Small assembly shops need a floor-mounted, six-axis jointed robot arm. It picks parts from trays, turns them over and fits them in fixtures. The work is done by hand now, in cells that are hosed down between batches.

Drives and controls stand in a separate cabinet, whose two cables end at the base. The gripper needs air and signals close to the wrist. Two people lift the arm into its cell. It must hold its load when power fails, and start without a homing run after a long shutdown.

| Need | Target or limit |
|---|---|
| Payload, gripper included | 3 kg, centred up to 50 mm ahead of the tool face and 50 mm off its axis |
| Reach, base axis to wrist centre | 541 mm |
| Mass of the arm | 25 kg |
| Repeatability | ±0.03 mm |
| Speed | first three axes 220°/s, next two 280°/s, tool 360°/s |
| Base turn; forearm roll | ±150° each |
| Upper arm, from upright | 120° forward, 70° back |
| Forearm, from level with the upper arm upright | 50° down, 180° up and over |
| Wrist bend; tool turn | ±105°; ±320° |
| Sealing | IP56 |
| Fixed base | at most 210 mm wide; at most 260 mm behind the base axis, connectors included |
| Floor bolts | four M8 on a 160 mm square |
| Tool face | ISO 9409-1-31.5-4-M5 |
| Services at the forearm | four 4 mm air lines, eight signal wires |
| Position kept without power | 60 days |
| Volume | 300 a year |
| Cost | €7,000 an arm without cabinet; €60,000 tooling in all |

---

## What the outstretched arm asks

Both long links are 260 mm. J2 stands 20 mm ahead of the base axis, and the forearm's axis lies 20 mm above J3. Outstretched, the reach is 20 + 260 + √(260² + 20²) = 541 mm. The tool face is 75 mm beyond.

With the wrist bent to line it up, the payload's centre is 0.655 m from J2: 3 × 9.81 × 0.655 = 19 N m. The links beyond J2 are estimated at 12.3 kg, centred 0.28 m out: another 34 N m. J2 must hold 53 N m.

Backlash rules out ordinary gearheads. Three arc minutes at 541 mm is 0.47 mm, against ±0.03 mm allowed. All six joints get strain wave gears.

## Where motors, gears and harness go

| Choice | Taken | Rejected, and why |
|---|---|---|
| J2, J3, J5 | link between two cheeks: cup gear in one, hollow stub and bearing in the other | hollow gear at every joint: in size 25 it weighs 1.99 kg against 1.50, and costs more |
| J2 motor | across the shoulder, belt to the gear | in line with the gear: its tail is 62 + 10 + 5.8 + 114 = 192 mm from the middle plane; the belt drive fits under a cover at 99.5 |
| J1 motor | upright, 100 mm behind the axis | beside the axis: reaches 130 mm sideways, where 105 is allowed |
| J6 motor | on the tool's axis, through the J5 axis | wholly ahead of J5: the tool moves out 56 mm, and the payload alone asks 3 × 9.81 × 0.188 = 5.5 N m of a 5.4 N m gear |
| Housings and covers | sand castings | die castings: twelve dies at some €30,000 are €360,000 |

J1 and J4 turn about the line of the harness, so these two do get hollow gears.

## Torque, joint by joint

No rating exceeds what motor or gear gives.

| Joint | Motor, ratio | Worst static load | Rated / peak, N m |
|---|---|---|---|
| J1 | 400 W, 100 | none on a level floor | 67 / 157 |
| J2 | 400 W, 100 | 53 | 67 / 157 |
| J3 | 150 W, 100 | 22 | 33 / 82 |
| J4 | 100 W, 50 × 40/22 | 4.3 | 8.5 / 30 |
| J5 | 50 W, 80 | 4.3 | 5.4 / 16 |
| J6 | 22 W, 50 | 1.5 | 2.4 / 7.3 |

J4 needs its belt reduction. The sealed hollow gear can take 0.35 N m just to turn, and the motor is rated at 0.32. Through 22:40 teeth it gives 0.58.

At J2, eight M6 screws on a 46 mm circle hold the upper arm: 8 × 12 kN × 0.15 × 23 mm = 331 N m by friction, twice the gear's peak. Crossed rollers in the gear and a ball bearing on the stub share the side loads.

## Folding without collision

With the forearm 60° down, the elbow lies 150° off the upper arm's line. Up and over, it lies 110° off on the other side. The upper arm has a trough under J3 and a scoop just past each of these angles. The shoulder is notched in front, so the upper arm can fold 140° forward.

J1 has a hard stop, as an overrun would wind up the harness. A 10 mm pin at radius 61 meets a 7.94 mm steel lever between two urethane pads: asin(8.97/61) = 8.5°, so they meet at ±171.5°, and the stop yields up to 11° more. A runaway is estimated at 39 J, still to be tested.

## A harness that twists along its length

Torsion-rated leads take 0.6°/mm. Each link up to the wrist has a tie, and the slack between two ties lies in a coil or loop. J1 has 560 mm free for 170°, or 0.30°/mm. J4 has 430 mm, or 0.40°/mm. The J4 sleeve, bore 16.5 mm, is 44% full, so the strands can shift.

Sleeves keep the bundle off the spinning hollow shafts. Air and signals end on a flat on the forearm.

## Keeping jets out

Lip seals with dust lips run on hardened stainless steel or hard anodising. O-rings seal gears and stubs. Side covers sit on 1.5 mm sponge, and a shim ring at each screw holds it at 1 mm.

## Materials and processes at 300 a year

| Pieces | Material | Process and what it asks |
|---|---|---|
| Base, shoulder, upper arm, elbow, forearm, wrist | aluminium A356 | sand casting round one core; 1.2° draft, 2 mm stock on machined faces |
| Side covers, elbow cap | aluminium A356 | sand casting; 3.5 mm wall, solid metal round each screw |
| Turntable, J1 and J4 pulleys, input covers, J4 sleeve, J6 carrier and adapter, wrist ring | aluminium 6061-T6 | turning |
| Stubs, J6 hub, J4 seal track | stainless steel 420 | turning, hardening, grinding |
| Input shafts, J6 clamp disc, tool flange | steel C45 | turning; shafts ground |
| J1 sleeve | acetal | turning |
| Motor plates, base plates, battery lid, saddles | aluminium 5052-H32 | laser; saddles bent |
| Stop lever; pads | wear steel; TPU | laser; sawn |
| Gaskets | foam; NBR at the elbow | laser |
| Battery board | FR4 | etched, assembled |

Motors, gears, belts, small pulleys, bearings, seals and connectors are bought. Each motor has a brake and a multi-turn absolute encoder.

## Building and servicing it

The J1 gear goes into the base, then its stop, turntable and shoulder; the J1 motor and belt follow from below. Upper arm, elbow and wrist each go between their cheeks, with gear from one side and stub from the other. The tool drive is built aside and then goes into the wrist's neck.

In the elbow the J4 gear enters from the front, then belt and motor from behind. The motor plate slides 2 mm towards the gear, so that its pulley enters the belt.

The harness is threaded from the base, ready made and tested, and tied with each joint at mid range. It can come out whole. The J1 and J4 belts run round it, so one end of it must be freed to change them. The backup cells are changed from outside, one at a time.

## Check against the brief

The model that follows has none of the changes asked for below, and all of them hold up its release.

| Target | Verdict |
|---|---|
| 3 kg at the given offset | met for static torque: every load is below its rating; J2 and J5 are closest, at about 80%. What the accelerations of a work cycle add, in torque and in gear life, has yet to be worked out |
| Reach | met: 541 mm |
| 25 kg | **missed**: estimated 27.5 kg; 2.5 kg, and whatever the new stops weigh, must come out of the castings, base and shoulder first, and how thin their walls can go has to be worked out against stiffness and what the foundry can pour |
| ±0.03 mm | to be tested |
| Speeds | met for the length of a move: 250, 320 and 420°/s, at 3,500 to 4,850 motor rpm |
| Base turn, roll | met: ±170° |
| Upper arm | met: 140° forward, 80° back |
| Forearm | met: 60° down, 200° up |
| Bend, tool turn | met: ±120°, ±360° |
| IP56 | to be tested; the tool flange, of blackened C45, would rust under the hose and must become stainless steel |
| Fixed base | met: 188 mm wide, 234 mm behind the axis |
| Floor bolts | met: four 9 mm holes on a 160 mm square |
| Tool face | met for screws, pin and centre bore; **missed** outside, where the standard has 40 mm h8 and the flange 51 mm. The flange must be redrawn with that diameter, or the buyer must agree to tools that centre in the 20 mm bore only; neither is done yet |
| Services | met at the ports: four for 4 mm tube, eight signal pins; **missed** inside the arm, where the air runs in 3 mm tube. Tube and unions must be 4 mm there too, which fills the J4 sleeve to 44% + 4 × (4² − 3²) / 16.5² = 54%; J4's coil, which rubs already, grows thicker and must be shown to fit the elbow, and a twist test must show that the strands still shift |
| Load held without power | brakes on all six motors; to be tested |
| 60 days without power | met: 1.2 Ah / 0.2 mA = 250 days on one cell |
| Cost, tooling | not costed; sand patterns, cup gears at four joints and stock motors serve it, but prices for parts and patterns must be in and added up before release |

I accept these weak spots, save J4's rubbing coil and the missing stops at J2, J3 and J4, which stay open:

- The first upper arms need X-rays where the cup round the J2 gear meets the front wall, as shrinkage is likely there.
- J4's coil rubs on the elbow's wall, so a life test should look there first. If the chafe sleeving wears through, the elbow must give the coil more room.
- Only J1 has a hard stop; the controller limits the other joints. Should it fail, J2 or J3 could drive the arm past its range and into someone, so both need padded stops, sized for a runaway. The brief's ranges leave as little as 10° for them at one end, and J1's stop yields 12 mm at radius 61, or 11°, so whether they fit has to be worked out. J4 could wind up and tear the harness, earth wires included, so it needs a stop too, beyond ±150°.
- The rear box overhangs two floor bolts, which need a ring-head torque wrench.

design.py (build123d, millimetres) builds the pieces and their assembly, and ends with product, the parts list, where each made piece names the folder of its shop programs. Its other words: bodies: what moves as one, the first standing still; joins: how the copies of a body hold; joints: a tree, each at 0 in the pose drawn; couples: gears, screws, belts and cables; cables: drawn only; order: each copy with the way it comes from, and how far; show: about six seconds of the product at work; stands: false if it is held, hung or bolted down; mounted: what a wall, door or bench holds; yearly: how many are made in a year; spec: the ratings, loads, sizes and flows of such a product; drives: what moves each axis; tools: tool points with their payload. Part 1 of 5:

FILE: design.py
import math
from collections import defaultdict, namedtuple
from functools import cache

from build123d import *


# ---------------------------------------------------------------- axes
J2_AHEAD, J2_HEIGHT = 20, 345
UPPER_ARM = 260  # J2 to J3
J4_OFFSET = 20  # J3 up to the forearm's axis
FOREARM = 260  # J3 to the wrist centre
FLANGE_REACH = 75  # wrist centre to the tool face
SEAM = 185  # floor to the underside of the shoulder
J1 = Vector(0, 0, SEAM)
J2 = Vector(J2_AHEAD, 0, J2_HEIGHT)
J3 = J2 + (0, 0, UPPER_ARM)
J5 = J3 + (FOREARM, 0, J4_OFFSET)

# ---------------------------------------------------------------- in general
WALL, COVER_WALL = 5, 3.5
STOCK = 2  # left on cast faces that are machined
DRAFT = 1.2  # degrees
LEAN = math.tan(math.radians(DRAFT))
GASKET, GASKET_GAP = 1.5, 1  # closed-cell sponge, free and squeezed
SHIM_OD = {3: 6, 4: 8}  # DIN 988: a ring in the gasket at each screw sets that gap
RUBBER, RUBBER_GAP = 1, 0.8  # solid gaskets of the elbow cap and the connectors
O_SEAT, O_WIDTH = 0.75, 1.5  # groove for a cord of 1: squeezed 25%, filled 70%
THICK, THIN = 4.76, 3.04  # aluminium plate
SLIP, WIDE_SLIP = 0.03, 0.1  # off a pilot's diameter, and a large one's
CAM_PRESS, SLEEVE_PRESS, TRACK_PRESS = 0.02, 0.06, 0.08  # interference of a wave generator, the J4 sleeve, the J4 seal's track
JOURNAL, LIGHT_JOURNAL = 0.01, 0.002  # and of a bearing's ring (m5, N7); of an input bearing's inner ring (j5), whose outer ring slides (H6)
END_FLOAT = 0.2  # between an input shaft's outer bearing and the shoulder in its cover, for the gear's length
NIP = 0.2  # left open beside a ring that screws clamp, so that they bear on the ring
ZERO_HOLE = 3  # H7, one on each side of every joint: a two-pin gauge enters both only at the joint's zero
DATUM_HOLE = 8  # H7, on the axis of elbow and wrist: reamed with the bearing seat, it sets the zero for the gear's pilot opposite
EARTH_BOSS, TERMINAL = 14, (8, 0.8, 9.5, 1.8)  # ring terminal: outside, thickness, end and height of its barrel
LOCK_WASHER = (8, 4.3, 0.5)  # DIN 6798 A, on every earth terminal
PITCH = {2: 0.4, 2.5: 0.45, 3: 0.5, 4: 0.7, 5: 0.8, 6: 1, 16: 1.5, 20: 0.75}
CLEAR = {2: 2.4, 2.5: 2.9, 3: 3.4, 4: 4.5, 5: 5.5, 6: 6.6}  # ISO 273 medium
SINK, REAM_RUN = {3: 6.2, 4: 8, 5: 9.5}, 0.5  # counterbores; drilled deeper than reamed
EDGE_BREAK = 0.3  # on cut edges that a hand meets
CAP_HEAD = {2: (3.8, 1.5), 2.5: (4.5, 2), 3: (5.5, 2.5), 4: (7, 3), 5: (8.5, 4), 6: (10, 5)}  # ISO 4762: head, key
BUTTON_HEAD = {3: (5.7, 1.65, 2), 4: (7.6, 2.2, 2.5), 5: (9.5, 2.75, 3)}  # ISO 7380: head, height, key

# ---------------------------------------------------------------- bought drives
Motor = namedtuple("Motor", "watts frame corner length brake encoder shaft shaft_l key pilot pilot_h pcd screw screws grams")
MOTOR_400 = Motor(400, 60, 5, 114, 32, 22, 14, 27, (5, 22), 50, 3, 70, 5, 4, 1600)  # 1.27 N m, 4.4 peak
MOTOR_150 = Motor(150, 40, 2.5, 107, 27, 20, 8, 24, (3, 18), 30, 2.5, 46, 4, 2, 720)  # 0.48 N m, 1.6 peak
MOTOR_100 = Motor(100, 40, 2.5, 94, 27, 20, 8, 16.5, (3, 12), 30, 2.5, 46, 4, 2, 610)  # 0.32 N m, 1.1 peak
MOTOR_50 = Motor(50, 40, 2.5, 82, 27, 20, 8, 16.5, (3, 12), 30, 2.5, 46, 4, 2, 500)  # 0.16 N m, 0.56 peak
MOTOR_22 = Motor(22, 25, 1.5, 76, 18, 18, 5, 12, None, 20, 2, 28, 3, 2, 210)  # 0.07 N m, 0.21 peak; brake 0.08 N m; flying leads
Plug = namedtuple("Plug", "name length width height nose depth")  # angled, for a lead from either end; no nose enters a neighbour's socket
PLUGS = Plug("Motor plug", 18, 13, 9, (10, 7.5), 5), Plug("Encoder plug", 18, 11, 9, (8, 8), 5)
# what lies beyond J4 has slim plugs, which pass the J4 sleeve one by one beside the other leads
SLIM_PLUGS = Plug("Slim motor plug", 14, 8, 6.5, (10, 6), 3.5), Plug("Slim encoder plug", 14, 8, 5.5, (7, 7), 3.5)
USER_PLUG = Plug("User plug", 14, 8, 5.5, (6.8, 6.5), 3.5)
PLUG_PITCH, PLUG_GRIP = 13.4, 0.03
LEAD_SOCKET, LEAD_OUTLET = (11, 7, 3), (5.5, 10)  # on J6's leads: screw to socket, height, lug; the boss where they leave the motor
MOTOR_SEAL = (5, 9, 2)  # in the nose of J6's motor, which stands in the gear's grease

Hollow = namedtuple("Hollow", "size ratio torque od flange pcd bolt body depth out_z length bore shaft out_d out_pcd out_bolt in_d in_pcd grams")
GEAR_1 = Hollow(25, 100, 67, 115, 9, 102, 4, 90, 27.5, 21, 55.5, 29, 35, 76, 57, 4, 42, 35.5, (1428, 420, 145))
GEAR_4 = Hollow(17, 50, 16, 84, 7, 74, 3, 64, 28.5, 20, 56.5, 19, 24, 54, 40, 3, 32, 25.5, (680, 200, 88))
HOLLOW_BOLTS, INPUT_BOLTS, INPUT_THREAD = 12, 6, 4.5
RECESS, HOLLOW_PILOT, PILOT_LEAD = (5, 1), 0.9, 0.2  # the output's unchamfered recess (over the shaft's diameter, deep); the spigot that centres a link in it, and its lead-in

Bearing = namedtuple("Bearing", "name d od w")
Unit = namedtuple("Unit", "size ratio torque od flange pcd bolts bolt body reach out_d out_pcd out_bolts out_bolt pitch_d spline pilot cover sunk bearing seal seat end key grams")
B6800, B618 = Bearing("6800", 10, 19, 5), Bearing("618-6", 6, 13, 3.5)
GEAR_2 = Unit(25, 100, 67, 107, 10, 96, 10, 5, 86, 36, 68, 46, 8, 6, 63.5, 10, 68, 5.8, 4.6, B6800, (10, 17, 3), 11, 8, (3, 10), (900, 460, 140))
GEAR_3 = Unit(20, 100, 40, 90, 10, 80, 8, 4, 72, 28, 56, 34, 8, 5, 50.8, 8, 54, 5.8, 4.2, B6800, (10, 17, 3), 11, 8, (3, 10), (600, 250, 90))
GEAR_5 = Unit(14, 80, 5.4, 58, 5, 51, 6, 3, 44, 18, 34, 24, 6, 3, 35.6, 4.5, 39, 3, 2, B618, (6, 10, 2), 7, 5, (2, 6), (112, 63, 25))
PILOT_DEPTH, OUT_PROUD = 3, 3  # of an input cover; of a gear's output
OUT_CLEAR = 0.5  # between a gear's housing and the link on its output
OUT_FLOOR, RELIEF = 1.5, 1  # closes the bore in a gear's output; between that floor and the seat of the input shaft's inner bearing
CUP_OD, CUP_W, CUP_PCD, CUP_PD, CUP_DEPTH, CUP_HUB, CUP_PROUD = 40, 5, 35, 27.94, 17.2, 12.5, 3.6  # cup set 11 of J6
CUP_BOSS, CUP_BORE, CUP_BOSS_PCD, CUP_RATIO = 17.5, 6, 12, 50
# Its six M3 screws hold 12 N m in grease, and its two dowels shear at 39; the drive's peak is 7.3, the gear's momentary limit 17
CUP_DOWEL, CUP_DOWEL_PCD, CUP_DOWEL_IN = (2, 6), 14, 3.8  # ISO 8734; pressed so far into the hub
CUP_SET_SCREWS = (105, 195)  # degrees

Belt = namedtuple("Belt", "pitch width teeth motor gear")  # HTD; teeth of the belt and of its two pulleys
BELT_1, BELT_2, BELT_3, BELT_4, BELT_5 = Belt(5, 9, 70, 30, 30), Belt(5, 9, 66, 20, 20), Belt(3, 9, 110, 24, 24), Belt(3, 6, 54, 22, 40), Belt(3, 6, 83, 20, 20)
Tooth = namedtuple("Tooth", "land back groove sunk tip flank")  # tip: the radius on each corner of a pulley's tooth
HTD = {3: Tooth(0.38, 0.8, 1.9, 0.33, 0.3, [(0.35, 1.15), (0.8, 0.7), (0.9, 0.15), (1.15, 0)]),
       5: Tooth(0.57, 1.17, 3.2, 0.56, 0.5, [(0.58, 1.94), (1.35, 1.15), (1.5, 0.25), (1.9, 0)])}
PULLEY_PLAY = 1.3  # face wider than the belt
PULLEY_HUB = {9: (7.5, 1.2, 4), 6: (4.6, 0.9, 3)}  # by belt width: hub length, flange, set screw

Stub = namedtuple("Stub", "bearing bore pilot flange_d flange pcd screw")  # the hollow journal in each far cheek or prong
STUB_2 = Stub(Bearing("6810", 50, 65, 7), 40, 68, 90, 4, 80, 4)
STUB_3 = Stub(Bearing("6808", 40, 52, 7), 32, 54, 76, 4, 66, 4)
STUB_5 = Stub(Bearing("6805", 25, 37, 7), 19, 39, 53, 3, 46.5, 3)
SEAL_W = 5  # every seal that faces the outside has a dust lip, and runs on hardened stainless steel or hard anodising
SEAL_1, SEAL_4, SEAL_6 = (150, 170, 10), (75, 90, 7), (50, 58, 4)  # shaft, bore, width
TRACK_4 = (70, 8)  # bore and width of the hardened ring that the J4 seal runs on
ROLLER_6, ROLLER_6_PITCH, ROLLER_6_ROLLER = Bearing("crossed roller", 30, 55, 10), 42.1, 3.8

# ---------------------------------------------------------------- base (origin: on the floor, on J1)
FOOT, FOOT_TOP, FOOT_UNDER, FOOT_PAD, FOOT_COVE = 178, 23, 6, 34, 9
# M8 x 35 hexagon bolts on a 160 square, each in a hollow; the rear two drop in straight under the box, and take a torque wrench with a ring head
FLOOR_BOLTS, FLOOR_BOLT_D, FLOOR_SEAT_D, FLOOR_SEAT = 160, 9, 44, 18
FLOOR_DOWELS = [(62, -80), (62, 80)]  # 8 H7
DRUM_R, DRUM_FOOT_R, DRUM_TOP, DRUM_WALL = 94, 90.5, SEAM - 1, 6
BOX_BACK, BOX_FRAME, UNDERSIDE = -142, 12, 9
BOX_SIDE = [(63, UNDERSIDE - STOCK), (65, 40), (77, 82), (81, 128), (76, DRUM_TOP - 2)]  # half width, height: hollow below, bulging above
SILL, SILL_D, SILL_HALF, SILL_BACK = 18, 140, 48, -134  # the opening underneath
DECK, DECK_UNDER, DECK_BACK = 105, 95, -67  # carries the J1 gear
MOTOR_1_FACE, BELT_1_LEVEL, PULLEY_1_LENGTH = 54, 41, 36
PLATE_400, PLATE_400_SLOTS = (62, 92), (16, 40)
TABLE_D, TABLE_FLANGE, TABLE_FLOOR, TABLE_PILOT, TABLE_PCD = 82, 11, 10.5, 104, 126
TABLE_TURNS = (36, 67.5, 112.5, 157.5)  # its screws, to each side; the first is reached past the stop
SLEEVE_1 = (27.5, 25, 49.5, 3, 44)  # outside, bore, flange, its thickness, screw circle
TABLE_SUNK, TABLE_RING, TABLE_GROOVE = 4, (135, 1.5), (2, 1.15)  # its screw heads; the O-ring under the shoulder, and its groove
# J1 stops at +-171.5: a pin through turntable and shoulder meets a lever that stands in the deck between two pads.
# A runaway at full speed and load brings 39 J, 13 of them in motor and gear. The pads are free to bulge, so the lever's nose goes 12 aside,
# with 8 kN at most: 620 MPa in the lever, and 170 N m in the gear, whose momentary limit is 284
STOP_R, STOP_PIN, STOP_HOLE, STOP_LEVEL = 61, (10, 30), 9.98, (163, 171.5)  # level: the heights between which they meet
LEVER_T, LEVER_X, LEVER_TANG, LEVER_FLARE, LEVER_PLAY = 7.94, (56, 77), (64, 99), 120, (0.8, 1.2)  # tang: its back and foot; play: round it, in the deck's slot
STOP_PAD, STOP_PAD_X, STOP_PAD_Z, STOP_PAD_SQUEEZE = (15, 28), 66.5, (DECK + STOCK, 162), 0.4  # section; middle; foot and top; squeezed this much a side
STOP_BUTTRESS = (59.5, 46)  # cast on deck and wall behind each pad: its inner face, and its back from the middle plane
BASE_TIES, BOTTOM_EARTH = [(-39, -46), (-39, 46)], (-45, 0)  # tie mounts under the deck; earth stud of the bottom plate
BOTTOM_D, BOTTOM_HALF, BOTTOM_PCD = 162, 60, 151
BOTTOM_BOX_SCREWS = [(x, y) for x in (-128, -92) for y in (-54, 54)]
REAR_SCREWS = [(y * side, z) for y, z in ((52, 14), (71, 82), (75, 130), (69.5, 176)) for side in (-1, 1)] + [(0, 177.5)]
HOODS, HOOD, HOOD_TOP, HOOD_SCREWS, HOOD_CUTOUT = [(36, 73), (-36, 73)], (43, 73), 73, (32, 83), (35, 60)  # size 10B: power, signals
REAR_SOCKET, REAR_AIR = (-56, 157), [(y, z) for y in (44, 58) for z in (150, 164)]
REAR_EARTHS = [(0, 64), (0, 48), (0, 80)]  # clinched studs: the main one, and those for bottom plate and arm
BOARD, BOARD_AT, BOARD_HOLES, BOARD_SPACER = (54, 30, 1.6), (0, 118), (46, 22), 3
CELL_SOCKET, BACKUP_SOCKET = (-22, 0), (0, -10)  # on the battery board
LID, LID_AT, LID_WAY, LID_HOLES = (69, 41), (0, 152), (42, 32), (57, 26)  # carries the cells out through the rear plate
HOLDER, HOLDER_SCREWS, CELL, CELL_PITCH = (38, 30, 11.5), [(0, -8), (0, 8)], (14.5, 25), 21

# ---------------------------------------------------------------- shoulder (origin: on J1, at the seam)
HUB = (J2_AHEAD, J2_HEIGHT - SEAM)
SHOULDER_SIDE = [(125, -10, 36), (100, 81, -51), (72, 89, -23), (*HUB, 63), (-73, -30, 40)]  # side outline: circles x, z, radius; hollow if negative
SHOULDER_GIRTH = [(0, 0, DRUM_R, DRUM_R), (30, 0, 96, 97.4), (65, 0, 101, 98.7), (110, 10, 124, 98.6), (160, 20, 175, 97.5), (230, 20, 200, 91)]  # z, centre x, half length, half width
CHEEK_IN, CHEEK_FLOOR, CHEEK_JOINT = 53.5, 62, 72  # from the middle plane
FORK_FLOOR = [(-120, 89), (11, 89), (75, 60.5)]
CHEEK_CROWN = [(CHEEK_JOINT, 1.5), (81, 2), (88, 4.5), (94, 10), (101.5, 21)]  # y, inset
CAP_D, CAP_Y = (83, 66), (93, 99.5)  # round cap over J2: foot and top
CHEEK_EDGE = 0.5  # the covers' lower edge is milled this far above the sole, clear of turntable, seal and base
SHOULDER_SOLE = 10
MOTOR_2_X, BELT_2_LEVEL = -6, 83.5
CHEEK_SCREWS, CHEEK_SCREW_SEAT, CHEEK_BOSS = [(-44, 10), (44, 10), (-60, 98), (39, 97)], 77, 13
SADDLE_2, SADDLE = (3, 92), (28, 25, 12, 44, 1.52)  # harness saddle: room, height, width, screw pitch, sheet
SHOULDER_TIE, SHOULDER_TIE_SLANT = (-25, 26), 50  # tie mount for J2's own leads, beside their plugs
SHOULDER_EARTHS, SHOULDER_EARTH_SEAT = [(-34, 116), (30, 52)], 65  # one conductor to a screw

# ---------------------------------------------------------------- upper arm (origin: J2)
ARM_HALF, PRONG_IN, ARM_FLOOR, ARM_JOINT = 51.5, 47, 58, 70
ARM_SIDE = [(0, 0, 62), (151, 116, -125), (101, 186, -70), (0, UPPER_ARM, 53.5), (324.5, 110, 400)]
ARM_PANEL = [(-25, 126, 45), (100, 186, -72), (0, UPPER_ARM, 51), (131, 152, 200)]
ARM_CROWN = [(ARM_JOINT, 0.4), (77, 1.5), (85, 6), (91, 13), (95.5, 24), (97.5, 38)]
FOLD_FORWARD, FOLD_BACK, FOLD_BLEND = 155, 112, 133  # the scoops, and the blend into the front one, lie this far from the arm's line
ARM_WEB = 18  # inner face of the wall on the J2 gear
ARM_WEB_RIM, ARM_WEB_BOSS = 22, (84, 66)  # its inner face where it is cored out, round a boss under the gear's screws (foot, top)
MOTOR_3_X, MOTOR_3_FACE, BELT_3_LEVEL = -27, 65, 83
PLATE_150, PLATE_150_SLOTS = (44, 66), (12, 27)
ARM_SCREWS, ARM_SCREW_SEAT = [(-52, 99), (1, 99), (-62, 160), (17, 162), (-53, 210), (24, 205)], 75
SADDLE_3, ARM_EARTHS = (-28, 113), [(-50, 142), (-42, 182), (4, 182)]
ARM_TOOLING = [(-25, 97), (-15, 163)]  # 6 H7, behind the covers: fitted bolts locate the casting on its fixture, either way up

# ---------------------------------------------------------------- elbow (origin: J3)
ELBOW_HALF, ELBOW_FRONT, ELBOW_BOSS_R, ELBOW_WALL = 45.5, 123, 49, 4.5
ELBOW_ROWS = [(-58, 20, -7, 20), (-55, 30, -23, 35), (-48, 37, -37, 49), (-35, 42, -49, 61), (-18, 44, -56, 69), (0, 44.5, -58, 72),
              (29, 44.5, -54, 72), (60, 45, -44, 72), (90, 47.5, -33.5, 71.5), (ELBOW_FRONT + STOCK, 50, -30, 70.5)]  # x, half width, bottom, top
ELBOW_WEB, GEAR_4_SEAT, MOTOR_4_FACE = 21.5, 105, 52.5
PLATE_4_SCREWS, SLEEVE_4 = [(-12, 46), (12, 46)], (18, 16.5, 26, 6.5)  # sleeve: outside, bore, head, depth of its seat
PLATE_4_SLIDE, PLATE_4_THROAT, BELT_4_LEVEL, ELBOW_EARTH = 2, 13, 13.2, (0, 46.5)  # slide: towards the gear, to enter the belt
ELBOW_TIE = (13.5, 33)  # tie mount on a standoff behind the J4 motor plate: it parts J3's loop from J4's coil
PEEP_AT, PEEP, PEEP_Y = (70, 10), (32, 7), 42.5  # end cap in the far flank, over the J4 belt
HATCH_JOINT, HATCH_HALF, HATCH_SEAT, HATCH_WAY = -30, 27.5, -34.5, (-21.5, 21.5, -37, 51.5)  # rear cap and the way behind it
HATCH_SCREWS = [(y, z) for y in (-9, 9) for z in (-42.5, 55.5)]

# ---------------------------------------------------------------- forearm and wrist (origin: the wrist centre)
FORE_BACK = ELBOW_FRONT + 1 - FOREARM
FORE_ROWS = [(FORE_BACK - STOCK, 49.5, 50, 2.1), (-126, 56, 51.5, 2.7), (-110, 64, 52.5, 3.4), (-90, 66.8, 52.5, 4), (-50, 66.8, 49, 4.6), (0, 65.5, 42, 4.8),
             (12, 65, 39.5, 4.8), (22, 63.5, 34.5, 4.5), (30, 60, 27.5, 4), (36, 51.5, 17.5, 3.4), (39.5, 34, 7, 3)]  # x, half width, half height, fullness
FORE_RIB, FORE_RIB_BOSS, FORE_RIB_TOP = (-105, 8), 28, 67.8  # on each cover: back end and width of the rib that runs into a boss over J5
FORK_IN, FORK_BACK, FORE_FLOOR, FORE_JOINT, FORE_STEP = 37, -66, 42, 48, -122
FORE_WALL, FORE_WEB, BUNG = 4.2, 8, (47, 6.5)  # outer wall; wall on the J4 gear; end cap over its screws
MOTOR_5_Z, BELT_5_LEVEL = -12, 12.2  # the belt: from the motor's face
FORE_TRAY, FORE_EARTHS, FORE_EARTH_SEAT = 43.5, [(-71, 27), (-71, 15)], 44  # floor behind each cover; on the far one
LEAD_SOCKETS, LEAD_TIE, LEAD_SLANT, MOTOR_TIE = [(-69, 4), (-69, -7)], (-33, -17), 23, 26  # J6's leads: sockets, tie mount, their line; tie, from the motor's tail
FORE_TIE = (-119.5, 33)  # eye for a tie over the J4 sleeve's mouth
PLATE_5_SCREWS = [(-12, 34), (12, 34)]  # from the motor's axis
FORE_SCREWS, FORE_SCREW_SEAT, FORE_BOSS = [(x, z * side) for x, z in ((-100, 38.5), (-46, 35)) for side in (-1, 1)], 51.5, 10
FORE_SPOT, FORE_SPOT_LEVELS = 7.5, (53.5, 58)  # spot faces on which the rear and the front counterbores start
PORT_PAD, PORT_LEVEL, PORT_SOCKET, PORT_AIR = (-116, -84, -19, 35), 49.5, (-98, 22), [(x, y) for x in (-108, -94) for y in (-10, 3)]
WRIST_HALF, WRIST_R, NECK_D, NECK_END = 35.5, 40, 71, 43
WRIST_TAIL, WRIST_WEB = (52, -63, 15), 17  # round the J6 motor: diameter, end, rounding; inner face of the wall on the J5 gear
RING_BACK, RING_FRONT, RING_PCD, RING_BOLTS = 47.2, 65.5, 64, 8
ROLLER_6_AT, CARRIER_D, ADAPTER = 50, 45, 5.8
ADAPTER_RIM, HUB_NOSE = (44.8, 2.7), 20  # the motor adapter's rim, which seals in the neck; the hub's thread
FLANGE_D, FLANGE_BACK, FLANGE_PCD, FLANGE_BOLTS = 51, 66, 42, 8
TOOL_PCD, TOOL_BORE, TOOL_PIN = 31.5, 20, 5  # ISO 9409-1-31.5-4-M5


def belt_span(belt):
    """Distance between the pulleys' axes."""
    length, (r1, r2) = belt.pitch * belt.teeth, [n * belt.pitch / math.tau for n in (belt.motor, belt.gear)]
    span = length / 2
    for _ in range(20):
        a = math.asin((r1 - r2) / span)
        span = (length - r1 * (math.pi + 2 * a) - r2 * (math.pi - 2 * a)) / (2 * math.cos(a))
    return span


def circle(pcd, count, start=0, at=(0, 0)):
    return [(at[0] + pcd / 2 * math.cos(t), at[1] + pcd / 2 * math.sin(t)) for t in (math.radians(start + 360 * k / count) for k in range(count))]


def corners(u, v, at=(0, 0)):
    return [(at[0] + a * u, at[1] + b * v) for a, b in ((-1, -1), (1, -1), (1, 1), (-1, 1))]


# where the motors stand, each in its link
MOTOR_1_AT = (-belt_span(BELT_1), 0)
MOTOR_2_AT = (MOTOR_2_X, HUB[1] - math.sqrt(belt_span(BELT_2) ** 2 - (HUB[0] - MOTOR_2_X) ** 2))
MOTOR_3_AT = (MOTOR_3_X, UPPER_ARM - math.sqrt(belt_span(BELT_3) ** 2 - MOTOR_3_X ** 2))
MOTOR_4_AT = (0, J4_OFFSET - belt_span(BELT_4))
MOTOR_5_AT = (-math.sqrt(belt_span(BELT_5) ** 2 - MOTOR_5_Z ** 2), MOTOR_5_Z)
TABLE_UNDER = DECK + GEAR_1.out_z
REAR_IN = BOX_BACK - GASKET_GAP
FORE_SEAT = GEAR_4_SEAT + GEAR_4.out_z - FOREARM
CUP_SEAT = ROLLER_6_AT - 2 - CUP_DEPTH
MOTOR_6_FACE = CUP_SEAT - CUP_W - ADAPTER
PLATE_4_SEAT = MOTOR_4_FACE + THICK
SPIGOT_END = FORE_BACK - TRACK_4[1]


# ================================================================ shapes in general
def outline(circles, inset=0, y=0):
    """A side outline at y: arcs on the circles, anticlockwise, joined by their tangents."""
    ring = [(Vector(x, y, z), r - inset) for x, z, r in circles]
    turns = [math.atan2((b - a).Z, (b - a).X) - math.acos((p - q) / (b - a).length) for (a, p), (b, q) in zip(ring, ring[1:] + ring[:1])]
    on = lambda k, turn: ring[k][0] + Vector(math.cos(turn), 0, math.sin(turn)) * ring[k][1]
    edges = []
    for k, (_, r) in enumerate(ring):
        start, end = turns[k - 1], turns[k]
        sweep = (end - start) % math.tau if r > 0 else -((start - end) % math.tau)
        edges += [Edge.make_three_point_arc(on(k, start), on(k, start + sweep / 2), on(k, end)), Edge.make_line(on(k, end), on((k + 1) % len(ring), end))]
    return Wire(edges)


def slab(circles, half, inset=0):
    """The outline drawn out to both sides of the middle plane, with draft."""
    return Solid.make_loft([outline(circles, inset + abs(y) * LEAN, y) for y in (-half, 0, half)], ruled=True)


def dome(circles, crown, wall=0):
    """The outline lofted through a crown of (y, inset); with a wall, the room inside it."""
    rows = []
    for k, (y, inset) in enumerate(crown):
        (y0, i0), (y1, i1) = crown[max(k - 1, 0)], crown[min(k + 1, len(crown) - 1)]
        run = math.hypot(y1 - y0, i1 - i0)
        rows.append((y - wall * (i1 - i0) / run, inset + wall * (y1 - y0) / run))
    rows[0] = (crown[0][0] - STOCK - 2 * bool(wall), rows[0][1])
    return Solid.make_loft([outline(circles, inset, y) for y, inset in rows])


def faired(rows, count=22):
    """Rows at even steps, on curves that pass through the given ones and never overshoot them."""
    steps = [math.hypot(b[0] - a[0], max(abs(v - u) for u, v in zip(a[1:], b[1:]))) for a, b in zip(rows, rows[1:])]
    rates = [[(v - u) / h for u, v in zip(a, b)] for a, b, h in zip(rows, rows[1:], steps)]
    slopes = [rates[0], *([2 * p * q / (p + q) if p * q > 0 else 0 for p, q in zip(a, b)] for a, b in zip(rates, rates[1:])), rates[-1]]
    out = []
    for i in range(count):
        s, k = i * sum(steps) / (count - 1), 0
        while k < len(steps) - 1 and s > steps[k]:
            s, k = s - steps[k], k + 1
        t, h = s / steps[k], steps[k]
        out.append([(1 + 2 * t) * (1 - t) ** 2 * a + t * (1 - t) ** 2 * h * p + t * t * (3 - 2 * t) * b + t * t * (t - 1) * h * q
                    for a, b, p, q in zip(rows[k], rows[k + 1], slopes[k], slopes[k + 1])])
    return out


def block(x0, x1, y0, y1, z0, z1):
    return Solid.make_box(abs(x1 - x0), abs(y1 - y0), abs(z1 - z0), Plane((min(x0, x1), min(y0, y1), min(z0, z1))))


def rod(start, end, d, end_d=None):
    """A round bar or cone from one point to another."""
    way = Vector(end) - Vector(start)
    at = Plane(start, z_dir=way)
    return Solid.make_cone(d / 2, end_d / 2, way.length, at) if end_d else Solid.make_cylinder(d / 2, way.length, at)


def across(at, y0, y1, d, end_d=None):
    """A round bar along y through the point (x, z)."""
    return rod((at[0], y0, at[1]), (at[0], y1, at[1]), d, end_d)


def prism(points, half):
    """A polygon of (x, z) drawn out to both sides of the middle plane."""
    return Solid.extrude(Face(Wire.make_polygon([(x, -half, z) for x, z in points])), (0, 2 * half, 0))


# ================================================================ skins of the links
def box_section(inset=0, floor=None):
    """Across the rear box; the roof falls and the floor rises to both sides by the draft."""
    side = [(y - inset, z) for y, z in BOX_SIDE]
    side[0], side[-1] = (side[0][0], floor or side[0][1]), (side[-1][0], side[-1][1] - inset)
    with BuildSketch() as section:
        with BuildLine():
            ThreePointArc(*side[:3])
            ThreePointArc(*side[2:])
            Line(side[-1], (0, side[-1][1] + side[-1][0] * LEAN))
            Line((0, side[0][1] - side[0][0] * LEAN), side[0])
            mirror(about=Plane.YZ)
        make_face()
    return section.sketch.face()


@cache
def base_skin():
    rise = FOOT / 2 * LEAN
    with BuildPart() as base:
        with BuildSketch(Plane.XZ):  # foot, on two rails that are milled into four pads
            end, rail, low = FOOT / 2 + rise / 2, FOOT / 2 - FOOT_PAD - rise, FOOT_UNDER - rise
            Polygon((-end, -2 * STOCK), (-rail, -2 * STOCK), (-rail, low), (rail, low), (rail, -2 * STOCK), (end, -2 * STOCK), (end, FOOT_TOP + rise), (-end, FOOT_TOP + rise), align=None)
        extrude(amount=FOOT / 2, both=True, taper=DRAFT)
        with BuildSketch(Plane.XZ):  # cove round the drum, cut off by the foot's sides
            Polygon((0, FOOT_UNDER + 2), (DRUM_FOOT_R + FOOT_COVE, FOOT_UNDER + 2), (DRUM_FOOT_R + FOOT_COVE, FOOT_TOP + FOOT_COVE), (0, FOOT_TOP + FOOT_COVE), align=None)
            with Locations((DRUM_FOOT_R + FOOT_COVE + 0.3, FOOT_TOP + FOOT_COVE - 0.1)):
                Circle(FOOT_COVE, mode=Mode.SUBTRACT)
        revolve(axis=Axis.Z)
        with BuildSketch(Plane.XZ):
            Rectangle(2 * end, 2 * FOOT)
        extrude(amount=FOOT / 2, both=True, taper=DRAFT, mode=Mode.INTERSECT)
        with BuildSketch(Plane.XY.offset(FLOOR_SEAT)):  # hollows round the floor bolts, open to the corners
            with Locations(*corners(FOOT / 2 - 4, FOOT / 2 - 1)):
                Circle(FLOOR_SEAT_D / 2)
        extrude(amount=FOOT_TOP, mode=Mode.SUBTRACT)
        add(rod((0, 0, FOOT_UNDER + 0.5), (0, 0, DRUM_TOP + STOCK), 2 * DRUM_FOOT_R, 2 * DRUM_R))
        extrude(Plane.YZ.offset(BOX_BACK - STOCK) * box_section(), amount=-BOX_BACK - 30)
    return base.part


def girth(inset=0):
    """The shoulder seen from above: round at the seam, flatter towards the cheeks."""
    return Solid.make_loft([Plane.XY.offset(z if z else -STOCK - inset) * Pos(x, 0) * Wire.make_ellipse(a - inset + 0.001, b - inset) for z, x, a, b in SHOULDER_GIRTH])


def shoulder_gap(grow=0):
    return prism([*[(x, z - grow) for x, z in FORK_FLOOR], (120, FORK_FLOOR[-1][1] - grow), (120, 250), (FORK_FLOOR[0][0], 250)], CHEEK_IN + grow)


@cache
def shoulder_skin():
    with BuildPart() as shoulder:
        add(slab(SHOULDER_SIDE, CHEEK_JOINT + STOCK))
        add(girth(), mode=Mode.INTERSECT)
    return shoulder.part


@cache
def cheek_skin():
    with BuildPart() as cheek:
        add(dome(SHOULDER_SIDE, CHEEK_CROWN))
        add(girth(), mode=Mode.INTERSECT)
        add(across(HUB, *CAP_Y, *CAP_D))
    return cheek.part


def arch(half, side, crown):
    """Across a scoop: straight flanks at +-half down to side, an arc down to crown."""
    return Face(Wire([Edge.make_three_point_arc((0, -half, -side), (0, 0, -crown), (0, half, -side)),
                      *Wire.make_polygon([(0, half, -side), (0, half, 70), (0, -half, 70), (0, -half, -side)], close=False).edges()]))


def arm_gap(grow=0):
    """The room that the elbow sweeps between the prongs: a trough under J3 and a scoop on each side."""
    half, at = PRONG_IN + grow, Pos(0, 0, UPPER_ARM)
    with BuildPart() as gap:
        with BuildSketch(Plane.XY.offset(UPPER_ARM)):
            with BuildLine():
                ThreePointArc((55 + grow, -half), (74 + grow, 0), (55 + grow, half))
                Polyline((55 + grow, half), (0, half), (0, -half), (55 + grow, -half))
            make_face()
        revolve(axis=Axis((0, 0, UPPER_ARM), (0, 1, 0)))
        add(at * Rot(0, FOLD_FORWARD - 90, 0) * Solid.extrude(arch(half, 6 + grow, 36 + grow), (200, 0, 0)))
        add(at * Rot(0, FOLD_BLEND - 90, 0) * Solid.extrude(arch(half, 36 + grow, 64 + grow), (120, 0, 0)))
        add(at * Rot(0, 90 - FOLD_BACK, 0) * Solid.extrude(arch(half, 52 + grow, 73 + grow), (-110, 0, 0)))
    return gap.part


@cache
def arm_skin():
    flare = [(ARM_PANEL[0][0], ARM_PANEL[0][1] - 7, ARM_PANEL[0][2]), *ARM_PANEL[1:]]
    with BuildPart() as arm:
        add(slab(ARM_SIDE, ARM_HALF))
        panel = Solid.make_loft([outline(flare, -0.5, ARM_HALF - 1), outline(ARM_PANEL, 0, ARM_HALF + 6), outline(ARM_PANEL, 0.4, ARM_JOINT + STOCK)], ruled=True)
        add([panel, panel.mirror(Plane.XZ)])
    return arm.part


def elbow_loft(wall=0):
    """A crowned back between two creases, on flanks that run round the belly."""
    rows = ELBOW_ROWS
    if wall:
        slope = lambda k, i: (rows[min(k + 1, len(rows) - 1)][i] - rows[k - 1][i]) / (rows[min(k + 1, len(rows) - 1)][0] - rows[k - 1][0])
        rows = [(rows[k][0], *(rows[k][i] + way * wall * math.hypot(1, slope(k, i)) for i, way in ((1, -1), (2, 1), (3, -1)))) for k in range(2, len(rows))]
        rows = [(ELBOW_ROWS[0][0] + wall, 20, -10, 23), *rows]
    wires = []
    for x, half, low, top in faired(rows):
        at = lambda y, z: Vector(x, y * half, low + z * (top - low))
        flank = [(0.74, 0.875), (0.94, 0.69), (1, 0.48), (0.94, 0.29), (0.75, 0.135), (0.42, 0.035)]
        wires.append(Wire([Edge.make_three_point_arc(at(-0.74, 0.875), at(0, 1), at(0.74, 0.875)),
                           Edge.make_spline([*(at(y, z) for y, z in flank), at(0, 0), *(at(-y, z) for y, z in flank[::-1])], parameters=list(range(13)))]))
    return Solid.make_loft(wires)


@cache
def elbow_skin():
    with BuildPart() as elbow:
        add(elbow_loft())
        for side in (-1, 1):
            add(across((0, 0), side * 12, side * ELBOW_HALF + STOCK * (side > 0), 2 * ELBOW_BOSS_R + 2, 2 * ELBOW_BOSS_R))
    return elbow.part


@cache
def fore_loft(wall=0):
    """Round at J4, growing square towards the wrist, with a round nose."""
    rows = [(x - wall * max(x, 0) / FORE_ROWS[-1][0], w - wall * 1.03, h - wall * (1 - (max(x, 0) / FORE_ROWS[-1][0]) ** 2 * 0.8), n) for x, w, h, n in FORE_ROWS]
    wires = []
    for x, half, high, n in faired(rows):
        turns = [(k + 0.5) * math.tau / 24 for k in range(24)]
        reach = [(abs(math.sin(t)) ** n + abs(math.cos(t)) ** n) ** (-1 / n) for t in turns]
        points = [(x, half * r * math.sin(t), (abs(half * r * math.sin(t)) * 1.5 * LEAN - high) * r * math.cos(t)) for t, r in zip(turns, reach)]
        wires.append(Wire([Edge.make_spline(points, periodic=True, parameters=list(range(25)))]))
    return Solid.make_loft(wires)


def fore_gap(grow=0):
    with BuildPart() as gap:
        with BuildSketch(Plane.XY.offset(-70)):
            with Locations((FORK_BACK + 65, 0)):
                RectangleRounded(130 + 2 * grow, 2 * (FORK_IN + grow), 6 + grow)
        extrude(amount=140)
    return gap.part


def wrist_tail(wall=0, front=0):
    d, end, rounding = WRIST_TAIL
    tail = rod((front, 0, 0), (end + wall, 0, 0), d - 2 * wall)
    return tail.fillet(rounding - wall, tail.edges().sort_by(Axis.X)[:1])


@cache
def wrist_skin():
    with BuildPart() as wrist:
        with BuildSketch():  # crowned barrel round J5
            with BuildLine():
                ThreePointArc((WRIST_R - 2.5, -WRIST_HALF), (WRIST_R, 0), (WRIST_R - 2.5, WRIST_HALF))
                Polyline((WRIST_R - 2.5, WRIST_HALF), (WRIST_R - 2.8, WRIST_HALF + STOCK), (0, WRIST_HALF + STOCK), (0, -WRIST_HALF), (WRIST_R - 2.5, -WRIST_HALF))
            make_face()
        revolve(axis=Axis.Y)
        add(rod((5, 0, 0), (NECK_END + STOCK, 0, 0), NECK_D - 0.6))
        add(wrist_tail())
    return wrist.part


# ================================================================ machined features
# A cut is made from a side ("+Z": from above). Its spots are given on the other two axes, its top and floor along that one.
Cut = namedtuple("Cut", "kind name side spots size top floor more")


def spot(side, at, level):
    u, v = at
    return Vector({"X": (level, u, v), "Y": (u, level, v), "Z": (u, v, level)}[side[1]])


def sign(side):
    return 1 if side[0] == "+" else -1


def facing(name, side, window, top, floor):
    return Cut("face", name, side, window, 0, top, floor, None)


def pocket(name, side, window, top, floor, radius):
    return Cut("pocket", name, side, window, radius, top, floor, None)


def bore(name, side, spots, d, top, floor, cored=0):
    return Cut("bore", name, side, spots, d, top, floor, cored)


def seat(name, side, at, d, top, floor, cored=0):
    """A fine-bored seat with a lead-in."""
    return Cut("seat", name, side, [at], d, top, floor, cored)


def spigot(name, side, at, d, top, floor, outside):
    return Cut("spigot", name, side, [at], d, top, floor, outside)


def low_spigot(name, side, d, floor, outside):
    """Round the axis, on the floor of a bore."""
    return Cut("pilot", name, side, [(0, 0)], d, floor + sign(side) * HOLLOW_PILOT, floor, outside)


def lead(cut):
    return {"spigot": 0.8, "pilot": PILOT_LEAD}.get(cut.kind, 0.5)


def face_groove(name, side, d, width, top, floor):
    """Round the axis; d is its middle."""
    return Cut("groove", name, side, [(0, 0)], d, top, floor, width)


def drilled(name, side, spots, d, top, floor, through=True):
    return Cut("drill", name, side, spots, d, top, floor, through)


def sunk(name, side, spots, d, top, floor):
    return Cut("sink", name, side, spots, d, top, floor, None)


def countersunk(name, side, spots, d, top):
    """The chamfer on holes of that diameter."""
    return Cut("mouth", name, side, spots, d + 2 * EDGE_BREAK, top, top - sign(side) * (d / 2 + EDGE_BREAK), None)


def reamed(name, side, spots, d, top, floor, through=False):
    return Cut("ream", name, side, spots, d, top, floor, through)


def tapped(name, side, spots, m, top, depth, through=False):
    return Cut("tap", name, side, spots, m, top, top - sign(side) * depth, through)


def tap_drill(m):
    return round(m - PITCH[m], 2)


def drill_shape(side, at, d, top, floor):
    """A blind hole that ends in the drill's point."""
    tip = spot(side, at, floor - sign(side) * 0.3 * d)
    return [rod(spot(side, at, top), spot(side, at, floor), d), Solid.make_cone(d / 2, 0, 0.3 * d, Plane(spot(side, at, floor), z_dir=tip - spot(side, at, floor)))]


def removed(cut):
    """What one cut takes away."""
    side, d, up = cut.side, cut.size, sign(cut.side)
    top = cut.top + up * 0.2
    bar = lambda at, d, a, b, end_d=None: rod(spot(side, at, a), spot(side, at, b), d, end_d)
    if cut.kind in ("face", "pocket"):
        u0, u1, v0, v1 = cut.spots
        wire = Wire.make_polygon([spot(side, at, cut.floor) for at in ((u0, v0), (u1, v0), (u1, v1), (u0, v1))])
        face = Face(wire).fillet_2d(d, Face(wire).vertices()) if d else Face(wire)
        return [Solid.extrude(face, spot(side, (0, 0), top - cut.floor))]
    shapes = []
    for at in cut.spots:
        if cut.kind in ("spigot", "pilot"):
            land = cut.top - up * lead(cut)
            shapes += [bar(at, cut.more, top, cut.floor).cut(bar(at, d, land, cut.floor), bar(at, d, land, top, d - 2 * abs(top - land)))]
        elif cut.kind == "groove":
            shapes += [bar(at, d + cut.more, top, cut.floor).cut(bar(at, d - cut.more, top, cut.floor))]
        elif cut.kind == "seat":
            shapes += [bar(at, d, top, cut.floor), bar(at, d, cut.top - up * 0.5, cut.top, d + 1)]
        elif cut.kind == "mouth":
            shapes += [bar(at, d / 2, cut.top - up * d / 4, top, d + 2 * abs(top - cut.top))]
        elif cut.kind in ("bore", "sink"):
            shapes += [bar(at, d, top, cut.floor)]
        elif cut.more:
            shapes += [bar(at, d, top, cut.floor - up * 0.2)]
        elif cut.kind == "drill":
            shapes += drill_shape(side, at, d, top, cut.floor)
        elif cut.kind == "ream":
            shapes += [bar(at, d, top, cut.floor), *drill_shape(side, at, d - 0.2, cut.floor, cut.floor - up * REAM_RUN)]
        else:
            shapes += [bar(at, d, top, cut.floor), *drill_shape(side, at, tap_drill(d), cut.floor, cut.floor - up * 2 * PITCH[d])]
    return shapes


def machined(blank, cuts):
    with BuildPart() as piece:
        add(blank)
        add([shape for cut in cuts for shape in removed(cut)], mode=Mode.SUBTRACT, clean=False)
    return piece.part


def other_side(cuts):
    """The same cuts on the mirrored piece."""
    flip = {"+Y": "-Y", "-Y": "+Y"}
    return [c._replace(side=flip[c.side], top=-c.top, floor=-c.floor) for c in cuts]


def both_sides(cuts):
    return cuts + other_side(cuts)


def mirrored(shapes):
    return [*shapes, *(s.mirror(Plane.XZ) for s in shapes)]


def window(at, left, right, down, up, y0, y1, radius=4):
    return removed(pocket("", "+Y", (at[0] - left, at[0] + right, at[1] - down, at[1] + up), max(y0, y1) - 0.2, min(y0, y1), radius))[0]


def gear_mount(gear, at, floor, inner):
    """In a near cheek or prong: the seat of a gear's flange."""
    return [bore("flange seat", "-Y", [at], gear.od + 1.5, -floor - 12, -floor, gear.body - 2 * STOCK),
            seat("gear bore", "-Y", at, gear.body, -floor, -inner + 1, gear.body - 2 * STOCK),
            tapped("gear screws", "-Y", circle(gear.pcd, gear.bolts, 180 / gear.bolts, at), gear.bolt, -floor, floor - inner + 1, True)]


def stub_mount(stub, at, floor, inner):
    """In a far cheek or prong: the seat of a stub's flange."""
    return [bore("stub seat", "+Y", [at], stub.flange_d + 2, floor + STOCK + 1, floor, stub.pilot - 2 * STOCK),
            seat("stub bore", "+Y", at, stub.pilot, floor, inner - 1, stub.pilot - 2 * STOCK),
            tapped("stub screws", "+Y", circle(stub.pcd, 4, 45, at), stub.screw, floor, floor - inner + 1, True)]


def gear_output(gear, floor, web, half, room):
    """In a swinging link: the face that is screwed to a gear's output."""
    face, mouth = -floor + gear.reach, -floor + gear.reach - OUT_PROUD + OUT_CLEAR
    return [bore("room for the gear", "-Y", [(0, 0)], room, -half - 1, mouth), seat("output pilot", "-Y", (0, 0), gear.out_d, mouth, face),
            drilled("output screws", "-Y", circle(gear.out_pcd, gear.out_bolts, 180 / gear.out_bolts), CLEAR[gear.out_bolt], face, -web + STOCK)]


def bearing_floor(stub, half):
    return half - 0.5 - SEAL_W - stub.bearing.w


def stub_bearing(stub, half):
    """In a swinging link: the seat of the bearing and seal that run on the stub."""
    od, floor = stub.bearing.od, bearing_floor(stub, half)
    return [bore("face round the seal", "+Y", [(0, 0)], od + 5, half + 1.5, half - 0.5, od - 8),
            seat("bearing seat", "+Y", (0, 0), od - JOURNAL, half - 0.5, floor, od - 8),
            bore("way for screws and harness", "+Y", [(0, 0)], od - 4.5, floor, floor - 5, od - 8)]


def datum(gear, stub, floor, web, half, d):
    """Cut with the bearing seat: the face that the link rests on, and the hole that it is clocked by, while its other side is bored."""
    return [bore("datum face", "+Y", [(0, 0)], d, half + STOCK, half, stub.bearing.od - 8),
            reamed("datum hole", "+Y", [(0, 0)], DATUM_HOLE, STOCK - web, gear.reach - floor - OUT_PROUD - 2, True)]


def saddle_screws(at):
    return [(at[0] + side * SADDLE[3] / 2, at[1]) for side in (-1, 1)]


def saddle_mount(at, floor, d):
    return [bore("saddle seats", "+Y", saddle_screws(at), d, floor + 12, floor), tapped("saddle screws", "+Y", saddle_screws(at), 3, floor, 5.5)]

def earth_mount(spots, floor, boss=EARTH_BOSS):
    return [bore("earth seats", "+Y", spots, boss + 2, floor + STOCK, floor), tapped("earth screws", "+Y", spots, 4, floor, 7.8)]


def zero_hole(side, at, top):
    return reamed("zero hole", side, [at], ZERO_HOLE, top, top - sign(side) * 5)


# the pairs, from J1 to J5; J6's is a hole in the wrist ring and the tool's pin hole
ZERO_HOLES = {"Base": [zero_hole("+X", (0, DRUM_TOP - 5), DRUM_R + 1)],
              "Shoulder": [zero_hole("+X", (0, 5), DRUM_R + 1.5), zero_hole("+X", (58, HUB[1]), HUB[0] + 62)],
              "Upper arm": [zero_hole("+X", (46, 0), 61.5), zero_hole("+Z", (0, 55), UPPER_ARM + 52)],
              "Elbow": [zero_hole("+Z", (0, 41), ELBOW_BOSS_R + 0.5), zero_hole("+Y", (100.5, J4_OFFSET), 48.5)],
              "Forearm": [zero_hole("+Y", (-131.5, 0), 54), zero_hole("-Z", (0, 40.5), -41)],
              "Wrist": [zero_hole("-Z", (0, 31), -38.5)]}


# ================================================================ base
PLATE_1_SCREWS = corners(*PLATE_400_SLOTS, MOTOR_1_AT)
BOTTOM_SCREWS = [circle(BOTTOM_PCD, 1, 42 * k)[0] for k in range(-3, 4)] + BOTTOM_BOX_SCREWS
TABLE_SCREWS = [circle(TABLE_PCD, 1, side * turn)[0] for side in (-1, 1) for turn in TABLE_TURNS]


@cache
def base_core():
    with BuildPart() as core:
        add(rod((0, 0, SILL), (0, 0, DRUM_TOP - 14), 2 * (DRUM_FOOT_R - DRUM_WALL), 2 * (DRUM_R - DRUM_WALL)))
        extrude(Plane.YZ.offset(BOX_BACK + 9) * box_section(WALL, SILL), amount=-BOX_BACK - 50)
        add(block(DECK_BACK, 100, -100, 100, DECK_UNDER, DECK + STOCK), mode=Mode.SUBTRACT)
        add(rod((0, 0, DRUM_TOP - 14), (0, 0, SEAM), 2 * DRUM_R - 4), mode=Mode.SUBTRACT)  # ring for the seal
        for x, y in PLATE_1_SCREWS:  # lugs for the motor plate
            add(block(x - 6, x + 6, math.copysign(MOTOR_400.frame / 2 + 3, y), math.copysign(90, y), MOTOR_1_FACE - STOCK, MOTOR_1_FACE + 11), mode=Mode.SUBTRACT)
        add(rod((0, 0, DECK_UNDER - 1), (0, 0, DECK + 5), GEAR_1.body - 2 * STOCK))
        add(rod((0, 0, DRUM_TOP - 15), (0, 0, SEAM + 5), SEAL_1[1] - 8))
        pad_end, (play_x, play_y) = LEVER_T / 2 + STOP_PAD[1] - STOP_PAD_SQUEEZE, LEVER_PLAY
        add(mirrored([block(STOP_BUTTRESS[0], DRUM_R, pad_end, STOP_BUTTRESS[1], DECK, STOP_PAD_Z[1])]), mode=Mode.SUBTRACT)  # behind the stop's pads
        add(block(LEVER_TANG[0] - play_x, LEVER_X[1] + play_x, -LEVER_T / 2 - play_y, LEVER_T / 2 + play_y, DECK_UNDER - 1, DECK + 5))  # slot for its lever
        add(rod((0, 0, -5), (0, 0, SILL + 1), SILL_D))
        add(block(SILL_BACK, 0, -SILL_HALF, SILL_HALF, -5, SILL + 1))
        extrude(Plane.YZ.offset(BOX_BACK - 6) * box_section(BOX_FRAME, SILL + 4), amount=16)
    return core.part


@cache
def base_casting():
    return base_skin() - base_core()


BASE_CUTS = [
    facing("corner pads", "-Z", (-95, 95, -95, 95), -STOCK - 2, 0),
    facing("relief between the pads", "-Z", (-95, 95, FOOT_PAD - FOOT / 2, FOOT / 2 - FOOT_PAD), 0, FOOT_UNDER),
    bore("seat of the bottom plate", "-Z", [(0, 0)], BOTTOM_D + 2, 0, UNDERSIDE, SILL_D),
    pocket("seat under the box", "-Z", (BOX_BACK - 16, -40, -BOTTOM_HALF - 1, BOTTOM_HALF + 1), 0, UNDERSIDE, 10),
    facing("edges under the box", "-Z", (BOX_BACK - 6, -FOOT / 2 - 2, -70, 70), 4, UNDERSIDE),
    pocket("motor lugs", "-Z", (MOTOR_1_AT[0] - 28, MOTOR_1_AT[0] + 28, -SILL_HALF + 0.5, SILL_HALF - 0.5), MOTOR_1_FACE - STOCK - 1, MOTOR_1_FACE, 10),
    tapped("motor plate screws", "-Z", PLATE_1_SCREWS, 5, MOTOR_1_FACE, 12, True),
    tapped("tie mounts", "-Z", BASE_TIES, 4, DECK_UNDER, 7),
    tapped("bottom plate screws", "-Z", BOTTOM_SCREWS, 4, UNDERSIDE, 5),
    reamed("floor dowels", "-Z", FLOOR_DOWELS, 8, 0, 10),
    facing("top", "+Z", (-98, 98, -98, 98), DRUM_TOP + STOCK, DRUM_TOP),
    seat("seal bore", "+Z", (0, 0), SEAL_1[1], DRUM_TOP, DRUM_TOP - SEAL_1[2], SEAL_1[1] - 8),
    bore("flange seat", "+Z", [(0, 0)], GEAR_1.od + 3, DECK + STOCK, DECK, GEAR_1.body - 2 * STOCK),
    seat("gear bore", "+Z", (0, 0), GEAR_1.body, DECK, DECK_UNDER - 1, GEAR_1.body - 2 * STOCK),
    tapped("gear screws", "+Z", circle(GEAR_1.pcd, HOLLOW_BOLTS), GEAR_1.bolt, DECK, 11, True),
    sunk("ways to the shoulder's screws", "+Z", TABLE_SCREWS, 11, DECK + STOCK, DECK_UNDER - 1),
    drilled("floor bolts", "-Z", corners(FLOOR_BOLTS / 2, FLOOR_BOLTS / 2), FLOOR_BOLT_D, 0, FLOOR_SEAT + 2),
    facing("rear face", "-X", (-86, 86, 2, 190), BOX_BACK - STOCK, BOX_BACK),
    tapped("rear plate screws", "-X", REAR_SCREWS, 4, BOX_BACK, 5.5)]


@cache
def make_base():
    return machined(base_casting(), BASE_CUTS + ZERO_HOLES["Base"])


@cache
def make_stop_lever():
    """x and y are the robot's x and z."""
    (back, front), (tang, foot), top = LEVER_X, LEVER_TANG, STOP_LEVEL[1]
    with BuildPart() as lever:
        with BuildSketch():
            Polygon((tang, foot), (front, foot), (front, top), (back, top), (back, LEVER_FLARE), (tang, STOP_PAD_Z[0] + 1), align=None)
        extrude(amount=LEVER_T)
    return lever.part


@cache
def make_stop_pad():
    with BuildPart() as pad:
        with BuildSketch():
            Rectangle(*STOP_PAD)
        extrude(amount=STOP_PAD_Z[1] - STOP_PAD_Z[0])
    return pad.part


# ================================================================ shoulder
PLATE_2_SCREWS = corners(*PLATE_400_SLOTS[::-1], MOTOR_2_AT)


@cache
def shoulder_core():
    half = MOTOR_400.frame / 2 + 1.5
    with BuildPart() as room:  # under the fork: holds the J2 motor
        add(slab(SHOULDER_SIDE, CHEEK_IN + 1.5, WALL))
        add(block(-120, 120, -70, 70, SHOULDER_SOLE, 100), mode=Mode.INTERSECT)
        add(shoulder_gap(WALL), mode=Mode.SUBTRACT)
    with BuildPart() as tray:  # behind each cover
        add(Solid.make_loft([outline(SHOULDER_SIDE, WALL + 2, y) for y in (CHEEK_FLOOR + STOCK, CHEEK_JOINT + 8)]))
        add(block(-120, 120, 0, 100, WALL, 300), mode=Mode.INTERSECT)
        add([across(at, CHEEK_FLOOR, CHEEK_JOINT + 10, CHEEK_BOSS) for at in CHEEK_SCREWS], mode=Mode.SUBTRACT)
    with BuildPart() as core:
        add([room.part, *mirrored([tray.part])])
        add(girth(WALL), mode=Mode.INTERSECT)
        add([across(at, CHEEK_FLOOR, SHOULDER_EARTH_SEAT + STOCK, EARTH_BOSS) for at in SHOULDER_EARTHS], mode=Mode.SUBTRACT)
        add(window(MOTOR_2_AT, half, half, half, half, -CHEEK_JOINT, -CHEEK_IN + 4, 6))
        add(window(MOTOR_2_AT, half + 22, 8 - half, 17, 17, CHEEK_IN - 4, CHEEK_FLOOR + STOCK + 1))  # way to the motor's plugs
        add(window((0, WALL + 0.5), 19, 19, 0, 66, 30, CHEEK_JOINT))  # harness way
        add(rod((0, 0, -6), (0, 0, SHOULDER_SOLE + 1), TABLE_PILOT - 2 * STOCK))
        add(across(HUB, -CHEEK_JOINT, -CHEEK_IN + 1, GEAR_2.body - 2 * STOCK))
        add(across(HUB, CHEEK_IN - 1, CHEEK_JOINT, STUB_2.pilot - 2 * STOCK))
    return core.part


@cache
def shoulder_casting():
    return shoulder_skin() - shoulder_gap() - shoulder_core()


SHOULDER_CUTS = [
    facing("sole", "-Z", (-98, 98, -80, 80), -STOCK, 0),
    seat("turntable pilot", "-Z", (0, 0), TABLE_PILOT, 0, 4, TABLE_PILOT - 2 * STOCK),
    tapped("turntable screws, under the cheeks", "-Z", [at for at in TABLE_SCREWS if abs(at[1]) > CHEEK_IN], 5, 0, SHOULDER_SOLE + 0.5),
    tapped("turntable screws", "-Z", [at for at in TABLE_SCREWS if abs(at[1]) < CHEEK_IN], 5, 0, SHOULDER_SOLE + 0.5, True),
    reamed("stop pin", "-Z", [(-STOP_R, 0)], STOP_PIN[0], 0, SHOULDER_SOLE, True),
    *both_sides([facing("cover joint", "+Y", (-85, 90, -5, 228), CHEEK_JOINT + STOCK, CHEEK_JOINT), tapped("cover screws", "+Y", CHEEK_SCREWS, 4, CHEEK_JOINT, 8)]),
    *gear_mount(GEAR_2, HUB, CHEEK_FLOOR, CHEEK_IN),
    pocket("motor plate seat", "-Y", (MOTOR_2_AT[0] - 47, MOTOR_2_AT[0] + 47, MOTOR_2_AT[1] - 33, MOTOR_2_AT[1] + 33), -CHEEK_JOINT, -CHEEK_FLOOR, 5),
    tapped("motor plate screws", "-Y", PLATE_2_SCREWS, 5, -CHEEK_FLOOR, 8, True),
    *stub_mount(STUB_2, HUB, CHEEK_FLOOR, CHEEK_IN), *saddle_mount(SADDLE_2, CHEEK_FLOOR, 20), *earth_mount(SHOULDER_EARTHS, SHOULDER_EARTH_SEAT),
    tapped("tie mount", "+Y", [SHOULDER_TIE], 4, CHEEK_FLOOR + STOCK, CHEEK_FLOOR + STOCK - CHEEK_IN, True)]


@cache
def make_shoulder():
    return machined(shoulder_casting(), SHOULDER_CUTS + ZERO_HOLES["Shoulder"])


# ================================================================ side covers
def cover_cuts(joint, screws, m, seat_y, top, extent):
    face = joint + GASKET_GAP
    return [facing("joint face", "-Y", extent, joint - 1, face), drilled("screw holes", "-Y", screws, CLEAR[m], face, seat_y + 1),
            sunk("screw seats", "+Y", screws, SINK[m], top, seat_y)]


def cover_form(skin, room, joint, screws, boss):
    """Outside and inside of a shell on the +y side, with a boss for each screw."""
    with BuildPart() as hollow:
        add(room)
        add([across(at, joint - 6, joint + 34, boss, boss + 3) for at in screws], mode=Mode.SUBTRACT)
    with BuildPart() as outside:
        add(skin)
        add(block(-200, 200, joint - 1, 200, -200, 400), mode=Mode.INTERSECT)
    return outside.part, hollow.part


def hollowed(outside, inside):
    with BuildPart() as shell:
        add(outside)
        add(inside, mode=Mode.SUBTRACT)
    return shell.part


def shim_holes(flat, screws, m):
    """A sponge gasket of that outline, with room for the ring at each screw."""
    with BuildPart() as piece:
        extrude(flat, amount=GASKET, dir=(0, 0, 1))
        with Locations(*screws):
            Cylinder(SHIM_OD[m] / 2, 4 * GASKET, mode=Mode.SUBTRACT)
    return piece.part


def gasket(cover, joint, screws, m):
    """Cut to a cover's joint face; lies flat on z = 0."""
    face = cover.faces().filter_by(Axis.Y).filter_by(lambda f: abs(f.center().Y - joint - GASKET_GAP) < 0.01).sort_by(SortBy.AREA)[-1]
    return shim_holes(Plane.XZ.offset(-joint - GASKET_GAP).to_local_coords(face), screws, m)


@cache
def cheek_cover_form(boss=CHEEK_BOSS):
    above = lambda z, lean: Pos(0, CHEEK_JOINT, z) * Rot(lean, 0, 0) * block(-200, 200, -20, 60, 0, 300)
    room = dome(SHOULDER_SIDE, CHEEK_CROWN, COVER_WALL) & girth(COVER_WALL) & above(COVER_WALL + 0.4, 3)
    return cover_form(cheek_skin() & above(CHEEK_EDGE - STOCK, DRAFT), room, CHEEK_JOINT, CHEEK_SCREWS, boss)


@cache
def arm_cover_form():
    return cover_form(dome(ARM_PANEL, ARM_CROWN), dome(ARM_PANEL, ARM_CROWN, COVER_WALL), ARM_JOINT, ARM_SCREWS, 10)


@cache
def fore_cover_form():
    ahead = lambda x: Pos(x, FORE_JOINT, 0) * Rot(0, 0, -2) * block(0, 200, -10, 40, -70, 70)
    with BuildPart() as rib:
        with BuildSketch(Plane.XZ.offset(4 - FORE_RIB_TOP)) as keyhole:
            Circle(FORE_RIB_BOSS / 2 + 1)
            with Locations((FORE_RIB[0] / 2, 0)):
                SlotOverall(2 - FORE_RIB[0], FORE_RIB[1] + 2)
            fillet([v for v in keyhole.vertices() if FORE_RIB[0] / 2 < v.X < -FORE_RIB_BOSS / 4], 12)
        extrude(amount=-4, taper=20)
    return cover_form((fore_loft() & ahead(FORE_STEP + 0.6)) + rib.part, fore_loft(COVER_WALL) & ahead(FORE_STEP + 5), FORE_JOINT, FORE_SCREWS, FORE_BOSS)


CHEEK_COVER_CUTS = cover_cuts(CHEEK_JOINT, CHEEK_SCREWS, 4, CHEEK_SCREW_SEAT, 98, (-85, 90, -5, 228))
CHEEK_COVER_CUTS += [pocket("underside", "-Y", (-72, 72, CHEEK_EDGE - 16, CHEEK_EDGE), CHEEK_JOINT + GASKET_GAP, DRUM_R + 2, 7)]
ARM_COVER_CUTS = cover_cuts(ARM_JOINT, ARM_SCREWS, 3, ARM_SCREW_SEAT, 92, (-76, 57, 75, 317))
FORE_COVER_CUTS = cover_cuts(FORE_JOINT, FORE_SCREWS, 3, FORE_SCREW_SEAT, 66, (-126, 42, -52, 52))
FORE_COVER_CUTS += [bore("spot faces", "+Y", pair, FORE_SPOT, level + 9, level) for pair, level in zip((FORE_SCREWS[:2], FORE_SCREWS[2:]), FORE_SPOT_LEVELS)]


@cache
def make_left_shoulder_cover():
    return machined(hollowed(*cheek_cover_form()), CHEEK_COVER_CUTS)


@cache
def make_right_shoulder_cover():
    return mirror(make_left_shoulder_cover(), Plane.XZ)


@cache
def make_left_arm_cover():
    return machined(hollowed(*arm_cover_form()), ARM_COVER_CUTS)


@cache
def make_right_arm_cover():
    return mirror(make_left_arm_cover(), Plane.XZ)


@cache
def make_forearm_cover():
    return machined(hollowed(*fore_cover_form()), FORE_COVER_CUTS)


@cache
def make_shoulder_gasket():
    return gasket(make_left_shoulder_cover(), CHEEK_JOINT, CHEEK_SCREWS, 4)


@cache
def make_arm_gasket():
    return gasket(make_left_arm_cover(), ARM_JOINT, ARM_SCREWS, 3)


@cache
def make_forearm_gasket():
    return gasket(make_forearm_cover(), FORE_JOINT, FORE_SCREWS, 3)
